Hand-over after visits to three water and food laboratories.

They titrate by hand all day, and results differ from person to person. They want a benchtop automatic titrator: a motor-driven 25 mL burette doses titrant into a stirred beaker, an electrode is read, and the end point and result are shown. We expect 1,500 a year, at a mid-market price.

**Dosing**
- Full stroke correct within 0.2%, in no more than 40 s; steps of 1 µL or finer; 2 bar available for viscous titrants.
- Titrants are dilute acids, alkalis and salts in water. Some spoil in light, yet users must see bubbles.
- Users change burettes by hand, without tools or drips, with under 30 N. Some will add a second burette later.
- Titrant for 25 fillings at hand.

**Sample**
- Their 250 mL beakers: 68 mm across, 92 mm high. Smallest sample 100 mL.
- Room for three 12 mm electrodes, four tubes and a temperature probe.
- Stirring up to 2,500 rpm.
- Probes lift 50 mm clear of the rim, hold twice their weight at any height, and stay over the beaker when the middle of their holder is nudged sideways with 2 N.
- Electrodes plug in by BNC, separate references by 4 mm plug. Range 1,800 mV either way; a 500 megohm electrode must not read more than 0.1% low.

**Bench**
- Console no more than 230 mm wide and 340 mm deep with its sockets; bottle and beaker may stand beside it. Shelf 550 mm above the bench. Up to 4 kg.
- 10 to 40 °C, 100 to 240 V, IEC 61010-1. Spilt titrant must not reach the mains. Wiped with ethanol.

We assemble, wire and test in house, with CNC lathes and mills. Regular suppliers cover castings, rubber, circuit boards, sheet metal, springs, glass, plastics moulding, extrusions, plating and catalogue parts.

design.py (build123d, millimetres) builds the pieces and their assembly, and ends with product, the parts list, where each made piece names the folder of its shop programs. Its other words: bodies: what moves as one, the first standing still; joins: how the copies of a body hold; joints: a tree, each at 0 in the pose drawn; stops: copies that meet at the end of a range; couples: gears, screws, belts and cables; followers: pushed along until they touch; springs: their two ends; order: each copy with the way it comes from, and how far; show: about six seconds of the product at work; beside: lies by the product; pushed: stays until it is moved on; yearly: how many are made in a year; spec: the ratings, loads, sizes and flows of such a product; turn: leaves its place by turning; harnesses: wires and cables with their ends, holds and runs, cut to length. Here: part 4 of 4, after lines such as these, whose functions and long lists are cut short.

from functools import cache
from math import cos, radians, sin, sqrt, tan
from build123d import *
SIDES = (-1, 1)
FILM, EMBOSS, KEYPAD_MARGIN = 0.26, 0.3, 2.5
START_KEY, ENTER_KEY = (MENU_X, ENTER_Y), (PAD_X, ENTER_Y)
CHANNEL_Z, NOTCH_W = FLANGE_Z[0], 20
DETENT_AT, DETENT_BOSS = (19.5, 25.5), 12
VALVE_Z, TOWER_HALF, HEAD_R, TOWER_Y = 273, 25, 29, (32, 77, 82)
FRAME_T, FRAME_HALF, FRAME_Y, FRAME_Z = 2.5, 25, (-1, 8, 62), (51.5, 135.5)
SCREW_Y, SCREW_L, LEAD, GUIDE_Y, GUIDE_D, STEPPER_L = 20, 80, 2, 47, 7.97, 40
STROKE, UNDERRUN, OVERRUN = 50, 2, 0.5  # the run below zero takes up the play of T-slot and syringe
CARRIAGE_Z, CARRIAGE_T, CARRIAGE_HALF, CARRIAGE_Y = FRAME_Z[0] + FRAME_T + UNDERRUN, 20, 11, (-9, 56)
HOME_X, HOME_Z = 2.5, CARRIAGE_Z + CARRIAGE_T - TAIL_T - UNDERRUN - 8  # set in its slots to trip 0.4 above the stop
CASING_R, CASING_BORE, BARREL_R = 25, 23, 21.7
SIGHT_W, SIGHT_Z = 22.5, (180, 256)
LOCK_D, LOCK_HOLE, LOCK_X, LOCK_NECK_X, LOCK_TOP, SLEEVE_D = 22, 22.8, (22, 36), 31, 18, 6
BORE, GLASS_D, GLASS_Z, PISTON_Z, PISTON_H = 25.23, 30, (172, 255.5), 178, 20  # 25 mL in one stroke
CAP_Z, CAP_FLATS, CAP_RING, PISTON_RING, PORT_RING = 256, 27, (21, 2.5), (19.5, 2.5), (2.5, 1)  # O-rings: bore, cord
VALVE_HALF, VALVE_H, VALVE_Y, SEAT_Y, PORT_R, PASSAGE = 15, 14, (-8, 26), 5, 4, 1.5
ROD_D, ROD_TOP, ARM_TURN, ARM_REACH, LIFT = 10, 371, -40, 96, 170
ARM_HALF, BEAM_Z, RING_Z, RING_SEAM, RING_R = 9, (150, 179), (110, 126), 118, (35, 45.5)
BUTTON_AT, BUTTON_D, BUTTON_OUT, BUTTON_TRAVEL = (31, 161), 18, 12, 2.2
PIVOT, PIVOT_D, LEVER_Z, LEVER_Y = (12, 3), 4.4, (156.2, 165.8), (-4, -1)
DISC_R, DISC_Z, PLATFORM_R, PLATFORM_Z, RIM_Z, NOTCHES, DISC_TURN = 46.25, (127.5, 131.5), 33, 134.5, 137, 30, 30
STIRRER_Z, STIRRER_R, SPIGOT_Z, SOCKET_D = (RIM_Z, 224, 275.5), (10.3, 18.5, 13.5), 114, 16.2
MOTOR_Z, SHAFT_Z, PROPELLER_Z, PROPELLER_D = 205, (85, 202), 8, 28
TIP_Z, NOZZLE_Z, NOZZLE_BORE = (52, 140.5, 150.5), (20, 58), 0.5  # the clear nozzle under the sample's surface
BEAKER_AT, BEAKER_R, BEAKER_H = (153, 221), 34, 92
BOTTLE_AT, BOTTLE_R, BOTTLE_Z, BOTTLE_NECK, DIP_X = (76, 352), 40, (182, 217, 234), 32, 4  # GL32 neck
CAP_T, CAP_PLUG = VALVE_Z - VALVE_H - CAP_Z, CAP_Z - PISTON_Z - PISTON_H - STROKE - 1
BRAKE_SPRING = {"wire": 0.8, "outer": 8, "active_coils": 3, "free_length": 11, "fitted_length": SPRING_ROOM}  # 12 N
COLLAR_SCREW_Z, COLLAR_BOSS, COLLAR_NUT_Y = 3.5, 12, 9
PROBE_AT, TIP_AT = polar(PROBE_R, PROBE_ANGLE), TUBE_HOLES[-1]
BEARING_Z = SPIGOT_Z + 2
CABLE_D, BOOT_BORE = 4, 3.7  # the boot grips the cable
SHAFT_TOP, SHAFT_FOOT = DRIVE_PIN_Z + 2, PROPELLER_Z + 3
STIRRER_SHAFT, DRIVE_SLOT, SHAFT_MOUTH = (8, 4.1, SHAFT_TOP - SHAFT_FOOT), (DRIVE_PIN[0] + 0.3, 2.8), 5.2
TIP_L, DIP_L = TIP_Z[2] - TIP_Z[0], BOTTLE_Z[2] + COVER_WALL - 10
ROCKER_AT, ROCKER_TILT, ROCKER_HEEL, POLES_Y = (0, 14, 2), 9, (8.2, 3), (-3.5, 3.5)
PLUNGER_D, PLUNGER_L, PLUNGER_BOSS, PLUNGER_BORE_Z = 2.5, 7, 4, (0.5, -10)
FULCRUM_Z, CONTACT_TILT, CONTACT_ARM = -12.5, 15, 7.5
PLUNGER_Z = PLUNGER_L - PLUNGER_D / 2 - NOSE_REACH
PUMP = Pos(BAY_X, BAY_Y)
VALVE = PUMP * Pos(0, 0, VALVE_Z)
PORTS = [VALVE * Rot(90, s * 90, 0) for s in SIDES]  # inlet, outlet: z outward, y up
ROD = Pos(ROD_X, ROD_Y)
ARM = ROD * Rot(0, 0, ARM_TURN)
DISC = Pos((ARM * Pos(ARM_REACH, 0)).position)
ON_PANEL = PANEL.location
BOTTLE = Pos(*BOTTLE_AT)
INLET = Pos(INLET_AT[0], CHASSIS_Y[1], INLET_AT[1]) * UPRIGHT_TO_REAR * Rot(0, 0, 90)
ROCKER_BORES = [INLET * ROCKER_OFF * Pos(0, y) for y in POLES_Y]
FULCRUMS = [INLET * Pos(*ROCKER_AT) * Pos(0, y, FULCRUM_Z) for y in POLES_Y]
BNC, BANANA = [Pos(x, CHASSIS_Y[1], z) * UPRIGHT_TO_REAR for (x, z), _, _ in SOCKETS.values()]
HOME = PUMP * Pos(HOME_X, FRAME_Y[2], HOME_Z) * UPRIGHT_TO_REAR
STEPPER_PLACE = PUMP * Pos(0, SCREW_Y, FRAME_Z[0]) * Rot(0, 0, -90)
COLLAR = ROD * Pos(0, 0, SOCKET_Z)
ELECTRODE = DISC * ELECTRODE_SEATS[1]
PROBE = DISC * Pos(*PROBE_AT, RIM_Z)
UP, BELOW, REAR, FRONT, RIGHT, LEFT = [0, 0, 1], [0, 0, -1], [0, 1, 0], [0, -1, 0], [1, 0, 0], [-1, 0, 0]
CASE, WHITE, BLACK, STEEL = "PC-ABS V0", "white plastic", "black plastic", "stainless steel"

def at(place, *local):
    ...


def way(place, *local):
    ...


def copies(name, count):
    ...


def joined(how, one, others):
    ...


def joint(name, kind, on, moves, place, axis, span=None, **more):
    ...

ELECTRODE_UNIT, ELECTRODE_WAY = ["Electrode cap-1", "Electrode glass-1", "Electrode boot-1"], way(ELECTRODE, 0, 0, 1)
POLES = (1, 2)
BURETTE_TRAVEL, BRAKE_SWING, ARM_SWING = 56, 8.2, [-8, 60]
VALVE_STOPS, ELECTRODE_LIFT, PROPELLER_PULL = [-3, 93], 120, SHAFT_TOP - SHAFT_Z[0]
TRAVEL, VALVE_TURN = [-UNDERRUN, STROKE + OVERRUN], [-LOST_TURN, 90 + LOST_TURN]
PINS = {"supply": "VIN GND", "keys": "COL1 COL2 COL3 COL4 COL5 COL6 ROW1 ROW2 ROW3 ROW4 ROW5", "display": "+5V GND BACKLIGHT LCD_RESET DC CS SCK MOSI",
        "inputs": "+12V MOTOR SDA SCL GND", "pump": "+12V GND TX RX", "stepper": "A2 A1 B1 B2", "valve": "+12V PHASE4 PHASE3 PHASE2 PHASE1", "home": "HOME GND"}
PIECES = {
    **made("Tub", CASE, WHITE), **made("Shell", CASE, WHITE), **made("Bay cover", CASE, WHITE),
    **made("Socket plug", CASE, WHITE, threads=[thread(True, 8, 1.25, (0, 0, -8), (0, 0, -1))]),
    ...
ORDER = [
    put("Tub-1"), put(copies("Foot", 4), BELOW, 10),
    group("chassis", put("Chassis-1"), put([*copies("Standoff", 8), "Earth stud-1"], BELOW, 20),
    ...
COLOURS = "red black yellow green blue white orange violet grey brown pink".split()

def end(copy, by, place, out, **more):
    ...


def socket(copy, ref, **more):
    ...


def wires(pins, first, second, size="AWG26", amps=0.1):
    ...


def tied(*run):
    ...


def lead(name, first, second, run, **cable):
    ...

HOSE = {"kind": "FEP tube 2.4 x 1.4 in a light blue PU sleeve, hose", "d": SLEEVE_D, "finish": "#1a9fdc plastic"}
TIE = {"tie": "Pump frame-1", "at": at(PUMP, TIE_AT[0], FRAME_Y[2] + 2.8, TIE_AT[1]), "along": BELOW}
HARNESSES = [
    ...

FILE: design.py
    {"name": "Pump", "after": "Tower screw-2",
     "ends": {"bus": socket("Pump board", "J1"), "drive": socket("Pump board", "J2"), "sense": socket("Pump board", "J4"), "main": socket("Main board", "J5", after="@top"),
              "motor": end("Stepper motor-1", "JST PH 6", at(STEPPER_PLACE, 0, 21.15, 5.4 - STEPPER_L), RIGHT, row=REAR),
              "switch": end("Home switch-1", "solder", at(HOME, -3.6, -9.3, 3.2), BELOW, pitch=8.8, row=RIGHT)},
     "holds": {"top": {"at": at(PUMP, 14, 68, 178), "along": BELOW}, "tie": TIE, "fork": {"at": at(PUMP, 20, 66, 62), "along": BELOW}},
     "runs": [["bus", 35, "top"], ["drive", 44, "top"], ["sense", 38, "top"], ["top", 80, at(PUMP, 14, 70, 150), "tie", 45, "fork"],
              ["fork", 40, [64, 252, 42], "switch"], ["fork", 76, [84, 225, 32], "motor"], tied("fork", 250, [86, 232, 50], [88, 170, 85], [82, 115, 70], "main")],
     "wires": [*wires("pump", "bus", "main", "AWG24", 0.8), *wires("home", "sense", "switch"),
               *[[net, f"drive.{k}", f"motor.{pin}", f"AWG24 {colour}", 1.6] for k, (net, pin, colour) in enumerate(zip(PINS["stepper"].split(), (1, 3, 4, 6), COLOURS), 1)]]},
    lead("Electrode", end("Electrode boot-1", "lead", at(ELECTRODE, 0, 0, 66), [-0.15, 0.6, 0.8]), end("Electrode socket-1", "BNC", at(BNC, 0, 0, 14), REAR),
         [600, [134, 240, 212], [142, 258, 190], [158, 276, 140], [160, 315, 40], [132, 385, 3], [68, 410, 3], [28, 378, 25]], kind="coax, black", d=2.8),
    lead("Probe", end("Probe handle-1", "lead", at(PROBE, 0, 0, 76), [0, 0.6, 0.8]), socket("Input board", "J2"),
         [600, [145, 256, 220], [152, 272, 195], [168, 286, 140], [168, 325, 40], [140, 398, 3], [68, 422, 3], [20, 365, 12]], kind="2x0.14 cable, white", d=3, finish=WHITE,
         cores=[["NTC", "1", "T", "white", 0.01], ["GND", "2", "R", "brown", 0.01]]),
    {"name": "Stirrer", "after": "Cable boot-1",
     "ends": {"motor": end("Stirrer motor-1", "solder", at(DISC, 0, 0, MOTOR_Z + 34.3), UP, pitch=16, row=RIGHT), "plug": socket("Input board", "J3", after="@head")},
     "holds": {"boot": {"by": "Cable boot-1", "at": at(DISC, 0, 0, STIRRER_Z[2] - 2), "along": UP}},
     "runs": [["motor", 33, "boot", 720, [172, 231, 296], [186, 248, 265], [174, 284, 170], [172, 334, 40], [142, 402, 3], [60, 428, 3], [3, 365, 14], "plug"]],
     "cables": [{"kind": "2x0.25 silicone flex cable, white", "d": CABLE_D, "finish": WHITE, "from": "motor", "to": "plug", "cores": [["+12V", "1", "1", "red", 0.2], ["MOTOR", "2", "2", "black", 0.2]]}]},
    lead("Inlet tube", end("Tube end-1", "fitting", at(PORTS[0], 0, LOCK_TOP, LOCK_NECK_X), UP), end("Dip tube-1", "fitting", at(BOTTLE, DIP_X, 0, 10 + DIP_L), UP),
         [326, [35, 221, 359], [54, 267, 388], [69, 310, 375], [80, 348, 306]], **HOSE),
    lead("Outlet tube", end("Tube end-2", "fitting", at(PORTS[1], 0, LOCK_TOP, LOCK_NECK_X), UP), end("Tip-1", "fitting", at(DISC, *TIP_AT, TIP_Z[2]), UP),
         [333, [97, 197, 341], [133, 220, 356], [169, 231, 342], [190, 228, 302], [193, 225, 263], [184, 212, 220]], **HOSE),
]


def act(name, moved, span, grip, place, by, curve, hold="Tub-1"):
    return {"act": name, "joint": moved, "from": span[0], "to": span[1], "grip": grip, "at": place, "hold": hold, "by": by, "curve": curve, "source": "worked"}


BUTTON_FACE, GRIP = at(ARM, BUTTON_AT[0], -ARM_HALF - BUTTON_OUT, BUTTON_AT[1]), at(ARM, 16, 0, BEAM_Z[1] - 7)
SYRINGE_ROOM = at(PUMP, 0, 0, CAP_Z - CAP_PLUG - 0.5)
INLET_MOUTH, OUTLET_MOUTH = [at(port, 0, LOCK_TOP - 1, LOCK_NECK_X) for port in PORTS]
SPEC = {
    "size": [None, None, ROD_TOP], "grams": 3400, "volts": 230, "watts": 25, "rpm": 2500, "range_c": [10, 40], "bar": 2,
    "mates": [["Guide disc-1", "electrode 12 hole"], ["Electrode glass-1", "electrode 12"], ["Valve body-1", "M6 port"], ["Fitting-1", "M6 fitting"],
              ["Bottle-1", "GL32 neck"], ["Bottle cap-1", "GL32 cap"]],
    "wetted": ["Bottle-1", "Dip tube-1", *copies("Tube end", 2), *copies("Port washer", 2), "Valve body-1", "Valve rotor-1", "Barrel cap-1", "Barrel-1", "Piston head-1", "Cap seal-1", "Nipple seal-1",
               "Tip-1", "Tip nozzle-1", "Propeller-1", "Stirrer shaft-1", "Electrode glass-1", "Probe sheath-1", "Beaker-1"],
    "meets": ["water", "ethanol", "dilute acid", "dilute alkali"],
    "flows": [{"of": "water", "bar": 2, "in": INLET_MOUTH, "out": SYRINGE_ROOM, "open": {"valve": 90}, "shut": {"valve": 0}, "bore": 1},
              {"of": "water", "bar": 2, "in": SYRINGE_ROOM, "out": OUTLET_MOUTH, "open": {"valve": 0}, "shut": {"valve": 90}, "bore": 1}],
    "work": [{"drive": "motor", "by": "motor", "out": "stroke", "travel": STROKE, "newtons": 100, "rated": 420}],  # rated: the motor's torque in N mm
    "loads": [{"in": "Barrel-1", "bar": 2}, {"on": "Push rod-1", "newtons": 100, "way": BELOW}],
    "acts": [
        act("slide the burette on", "burette", (BURETTE_TRAVEL, 0), "Burette casing-1", at(PUMP, 0, -CASING_R, SIGHT_Z[0] - 8), [["Detent ball-1", "Burette casing-1"], "bought latch"],
            [[BURETTE_TRAVEL, 1], [7, 1], [5.5, 12], [4, 5], [1.5, 5], [0.7, -4], [0, 10]]),
        act("switch on", "mains", (0, 2 * ROCKER_TILT), "Mains rocker-1", at(INLET, 7, 14, 5),
            [*copies("Rocker spring", 2), *[[f"Rocker plunger-{k}", f"Contact blade-{k}"] for k in POLES]],
            [[0, 0], [0.3, 3], [6, 2.7], [10, 0], [12, -1.2], [17.7, -1.6], [2 * ROCKER_TILT, 3]]),
        act("press the arm's button", "button", (0, BUTTON_TRAVEL), "Button-1", BUTTON_FACE, ["Brake spring-1"], [[0, 0], [0.2, 15], [BUTTON_TRAVEL, 25]], hold="Arm top-1"),
        act("lift", "lift.slide", (0, LIFT), "Arm top-1", GRIP, [["Arm top-1", "Support rod-1"]], [[0, 3.5], [LIFT, 3.5]]),
        act("place the beaker", "beaker", (100, 0), "Beaker-1", [BEAKER_AT[0], BEAKER_AT[1] - BEAKER_R, BEAKER_H / 2], ["its weight on the bench"], [[100, 0.4], [0, 0.4]]),
        act("lower the probes", "lift.slide", (LIFT, 0), "Arm top-1", GRIP, [["Arm top-1", "Support rod-1"]], [[LIFT, -1.2], [0, -1.2]]),
        act("swing the arm", "lift.turn", (0, ARM_SWING[1]), "Arm top-1", GRIP, [["Arm top-1", "Support rod-1"]], [[0, 0.8], [ARM_SWING[1], 0.8]]),
        act("turn the guide disc", "disc", (-DISC_TURN, DISC_TURN), "Guide disc-1", at(DISC, DISC_R, 0, sum(DISC_Z) / 2), [["Guide disc-1", "Arm top-1"]], [[-DISC_TURN, 20], [DISC_TURN, 20]], hold="Arm top-1"),
        act("put in the electrode", "electrode", (ELECTRODE_LIFT, 0), "Electrode cap-1", at(ELECTRODE, 0, -8, 45), [["Electrode glass-1", "Guide disc-1"]], [[ELECTRODE_LIFT, -0.3], [0, -0.3]], hold="Arm top-1"),
        act("pull off the propeller", "propeller", (0, PROPELLER_PULL), "Stirrer shaft-1", at(DISC, 0, -STIRRER_SHAFT[0] / 2, SHAFT_Z[0] - 15), [["Grip ring-1", "Stirrer shaft-1"]],
            [[0, 0], [0.3, 5], [2, 3.5], [18, 3.5], [20, 0], [PROPELLER_PULL, 0]], hold="Stirrer front-1"),
        {"act": "key press", "grip": "Keypad-1", "at": at(ON_PANEL, *START_KEY, FILM + EMBOSS), "hold": "Tub-1", "by": ["bought latch"],
         "curve": [[0, 0], [0.2, 1.5], [0.35, 3.8], [0.4, 3.4], [0.45, 4.5]], "source": "worked"},
    ],
}

product = {
    "name": "Automatic potentiometric titrator",
    "yearly": 1500,
    "pieces": PIECES,
    "bodies": {
        "frame": ["Tub-1"],
        "screw": ["Lead screw-1"],
        "carriage": ["Carriage-1", "Guide bush-1", "Lead nut-1", *copies("Nut screw", 4), "Push rod-1", "Push rod screw-1"],
        "home plunger": ["Home plunger-1"], "ball": ["Detent ball-1"], "rocker": ["Mains rocker-1", *copies("Rocker spring", 2)],
        **{f"plunger {k}": [f"Rocker plunger-{k}"] for k in POLES}, **{f"contact {k}": [f"Contact blade-{k}"] for k in POLES},
        "coupling": ["Valve coupling-1", "Valve motor shaft-1"],
        "burette": ["Burette casing-1", "Syringe base-1", "Light shield-1", "Barrel-1", "Barrel cap-1", "Cap seal-1", "Nipple seal-1", "Valve body-1", "Thrust washer-1", "Valve spring-1", "Valve cover-1", "Size magnet-1",
                    *[c for name in ("Valve screw", "Port washer", "Tube end", "Flare ring", "Fitting", "Fitting grip", "Tube lock") for c in copies(name, 2)]],
        "piston": ["Piston rod-1", "Piston head-1", "Piston seal-1"],
        "rotor": ["Valve rotor-1", "Valve stem-1", "Thrust bearing-1"],
        "arm": ["Arm top-1", "Arm bottom-1", *copies("Arm screw", 5), "Pin bush-1", "Brake spring-1"],
        "brake": ["Brake lever-1"], "button": ["Button-1", "Button pin-1"], "collar": ["Stop collar-1", "Collar nut-1"], "thumb": ["Thumb screw-1"],
        "disc": ["Guide disc-1", "Stirrer front-1", "Stirrer back-1", "Cable boot-1", "Stirrer motor-1", "Stirrer bush-1", "Tip holder-1", "Tip-1", "Tip nozzle-1",
                 "Probe handle-1", "Probe sheath-1"],
        "electrode": ELECTRODE_UNIT,
        "shaft": ["Stirrer motor shaft-1", "Drive shaft-1", "Shaft seal-1", "Drive pin-1", "Grip ring-1"],
        "propeller": ["Stirrer shaft-1", "Propeller-1"],
        "beaker": ["Beaker-1"],
    },
    "joins": [
        *joined("glue", "Tub-1", copies("Foot", 4)), *joined("glue", "Shell-1", ["Keypad-1", "Display-1"]),
        # The inserts are melted in, and the standoffs and the stud are clinched
        *joined("press", "Shell-1", copies("Deck insert", 4) + copies("Rod insert", 2)),
        *joined("press", "Dock-1", copies("Frame insert", 4) + copies("Tower insert", 2)),
        *joined("press", "Chassis-1", [*copies("Standoff", 8), "Earth stud-1"]),
        ["Mains inlet-1", "Chassis-1", "snap"], ["Rod wiper-1", "Dock-1", "snap"],
        ["Button pin-1", "Button-1", "glue"], ["Thrust bearing-1", "Valve stem-1", "press"],
        ["Guide bush-1", "Carriage-1", "press"], ["Tip rest-1", "Tower cover-1", "snap"], ["Valve coupling-1", "Valve motor shaft-1", "press"],
        *joined("snap", "Burette casing-1", ["Syringe base-1", "Valve cover-1"]),
        *[[f"{a}-{k}", f"{b}-{k}", "press"] for k in (1, 2) for a, b in (("Fitting grip", "Fitting"), ("Tube lock", "Fitting grip"))],
        ["Stirrer front-1", "Stirrer back-1", "weld"], ["Drive shaft-1", "Stirrer motor shaft-1", "glue"],
        *joined("press", "Drive shaft-1", ["Drive pin-1", "Shaft seal-1"]), ["Propeller-1", "Stirrer shaft-1", "weld"],
        *joined("press", "Tip-1", ["Tip holder-1", "Tip nozzle-1"]), ["Dip tube-1", "Bottle cap-1", "press"],
        *joined("rests", "Guide disc-1", ["Stirrer back-1", "Tip holder-1", "Probe handle-1"]),
    ],
    # The keys flex, the cap and the fittings unscrew, and probe, tip and stirrer lift out of the disc, all without a joint
    "joints": [
        joint("motor", "hinge", "frame", "screw", at(PUMP, 0, SCREW_Y, FRAME_Z[0]), BELOW, [z / LEAD * 360 for z in TRAVEL]),
        joint("stroke", "slide", "frame", "carriage", at(PUMP, 0, GUIDE_Y, CARRIAGE_Z), UP, TRAVEL),
        joint("home", "slide", "frame", "home plunger", at(HOME, HOME_X, 7.3, 3.2), UP, [-1, 0]),
        joint("detent", "slide", "frame", "ball", at(PUMP, *DETENT_AT, CHANNEL_Z), UP, [-1, 0]),
        joint("mains", "hinge", "frame", "rocker", at(INLET, *ROCKER_AT), way(INLET, 0, 1, 0), [0, 2 * ROCKER_TILT], holds_by=["Rocker plunger-1", "Contact blade-1"]),
        *[joint(f"plunger {k}", "slide", "rocker", f"plunger {k}", at(bore, 0, 0, PLUNGER_Z), way(bore, 0, 0, 1), [0, 1]) for k, bore in zip(POLES, ROCKER_BORES)],
        *[joint(f"contact {k}", "hinge", "frame", f"contact {k}", at(fulcrum, 0, 0, 0), way(fulcrum, 0, -1, 0), [0, 2 * CONTACT_TILT]) for k, fulcrum in zip(POLES, FULCRUMS)],
        joint("valve drive", "hinge", "frame", "coupling", at(VALVE, 0, TOWER_Y[0], 0), REAR, VALVE_TURN),
        joint("burette", "slide", "frame", "burette", at(PUMP, 0, 0, CHANNEL_Z), FRONT, [0, BURETTE_TRAVEL], comes_out=True, holds_by=["Detent ball-1", "Burette casing-1"]),
        joint("piston", "slide", "burette", "piston", at(PUMP, 0, 0, PISTON_Z), UP, TRAVEL, holds_by=["Piston head-1", "Barrel-1"]),
        joint("valve", "hinge", "burette", "rotor", at(VALVE, 0, SEAT_Y, 0), REAR, VALVE_STOPS),
        # Arm and collar slide on past their range and off the rod, and the collar can be set with the arm at any height above it
        joint("lift", "turn-slide", "frame", "arm", at(ROD, 0, 0, BUTTON_AT[1]), UP, {"slide": [0, LIFT], "turn": ARM_SWING}, after={"button": BUTTON_TRAVEL, "lift.slide": 20}, comes_out=True,
              holds_by=["Brake lever-1", "Support rod-1"]),
        joint("collar", "slide", "frame", "collar", at(COLLAR, 0, 0, 0), UP, [0, LIFT], after={"lift.slide": LIFT, "thumb": 360}, comes_out=True, holds_by=["Thumb screw-1", "Support rod-1"]),
        joint("thumb", "screw", "collar", "thumb", at(COLLAR, 0, COLLAR_BOSS, COLLAR_SCREW_Z), REAR, [0, 12.5 * 360], pitch=0.5, comes_out=True),
        joint("button", "slide", "arm", "button", at(ARM, BUTTON_AT[0], -ARM_HALF, BUTTON_AT[1]), way(ARM, 0, 1, 0), [0, BUTTON_TRAVEL]),
        joint("brake", "hinge", "arm", "brake", at(ARM, *PIVOT, BUTTON_AT[1]), UP, [0, BRAKE_SWING]),
        joint("disc", "hinge", "arm", "disc", at(DISC, 0, 0, RING_Z[1]), UP, [-DISC_TURN, DISC_TURN], lifts_off=True),
        joint("electrode", "slide", "disc", "electrode", at(ELECTRODE, 0, 0, 0), ELECTRODE_WAY, [0, ELECTRODE_LIFT], comes_out=True),
        joint("stir", "hinge", "disc", "shaft", at(DISC, 0, 0, BEARING_Z), UP),
        joint("propeller", "slide", "shaft", "propeller", at(DISC, 0, 0, SHAFT_TOP), BELOW, [0, PROPELLER_PULL], after={"lift.slide": LIFT}, comes_out=True, holds_by=["Grip ring-1", "Stirrer shaft-1"]),
        joint("beaker", "slide", "frame", "beaker", [*BEAKER_AT, 0], RIGHT, [0, 100], loose=True, after={"lift.slide": LIFT}),
    ],
    "stops": [{"joint": "lift.slide", "at": 0, "between": ["Arm bottom-1", "Stop collar-1"]},
              {"joint": "electrode", "at": 0, "between": ["Electrode cap-1", "Guide disc-1"]}, {"joint": "propeller", "at": 0, "between": ["Stirrer shaft-1", "Drive pin-1"]},
              *[{"joint": "valve", "at": a, "between": ["Valve stem-1", "Valve cover-1"]} for a in VALVE_STOPS],
              *[{"joint": "valve drive", "at": a, "between": ["Valve coupling-1", "Tower-1"]} for a in VALVE_TURN],
              *[{"joint": "stroke", "at": z, "between": [copy, "Pump frame-1"]} for z, copy in zip(TRAVEL, ("Carriage-1", "Nut screw-1"))],
              *[{"joint": "mains", "at": a, "between": ["Mains rocker-1", "Mains inlet-1"]} for a in (0, 2 * ROCKER_TILT)],
              *[{"joint": "disc", "at": s * DISC_TURN, "between": ["Guide disc-1", "Arm top-1"]} for s in SIDES]],
    "couples": [{"follows": "stroke", "drive": "motor", "ratio": LEAD / 360, "between": ["Lead nut-1", "Lead screw-1"]}],
    "followers": [{"joint": "piston", "between": ["Piston rod-1", "Push rod-1"], "pushed": True},
                  {"joint": "valve", "between": ["Valve stem-1", "Valve coupling-1"], "pushed": True},
                  {"joint": "home", "between": ["Home plunger-1", "Carriage-1"], "toward": 1},
                  {"joint": "detent", "between": ["Detent ball-1", "Burette casing-1"], "toward": 1},
                  *[{"joint": f"contact {k}", "between": [f"Contact blade-{k}", "Mains rocker-1"], "pushed": True} for k in POLES],
                  *[{"joint": f"plunger {k}", "between": [f"Rocker plunger-{k}", f"Contact blade-{k}"], "toward": -1} for k in POLES],
                  {"joint": "brake", "between": ["Brake lever-1", "Button-1", "Support rod-1"], "toward": -1}],
    "springs": [{"copy": "Brake spring-1", "from": ["brake", at(ARM, BUTTON_AT[0], LEVER_Y[1], BUTTON_AT[1])],
                 "to": ["arm", at(ARM, BUTTON_AT[0], LEVER_Y[1] + BRAKE_SPRING["fitted_length"], BUTTON_AT[1])]},
                *[{"copy": f"Rocker spring-{k}", "from": [f"plunger {k}", at(bore, 0, 0, PLUNGER_Z)], "to": ["rocker", at(bore, 0, 0, PLUNGER_BORE_Z[0])]}
                  for k, bore in zip(POLES, ROCKER_BORES)]],
    "beside": ["Bottle-1", "Bottle cap-1", "Dip tube-1", "Beaker-1"],
    "order": ORDER,
    "harnesses": HARNESSES,
    "spec": SPEC,
    "show": [{"move": {"stir": 720, "motor": STROKE / LEAD * 360}, "seconds": 2.5, "steady": True},
             {"move": {"valve drive": VALVE_TURN[1]}, "seconds": 0.7}, {"move": {"motor": 0}, "seconds": 1.5}, {"move": {"valve drive": VALVE_TURN[0]}, "seconds": 0.5},
             {"move": {"button": BUTTON_TRAVEL}, "seconds": 0.3}, {"move": {"lift.slide": LIFT}, "seconds": 1.2}, {"move": {"button": 0}, "seconds": 0.3}],
}
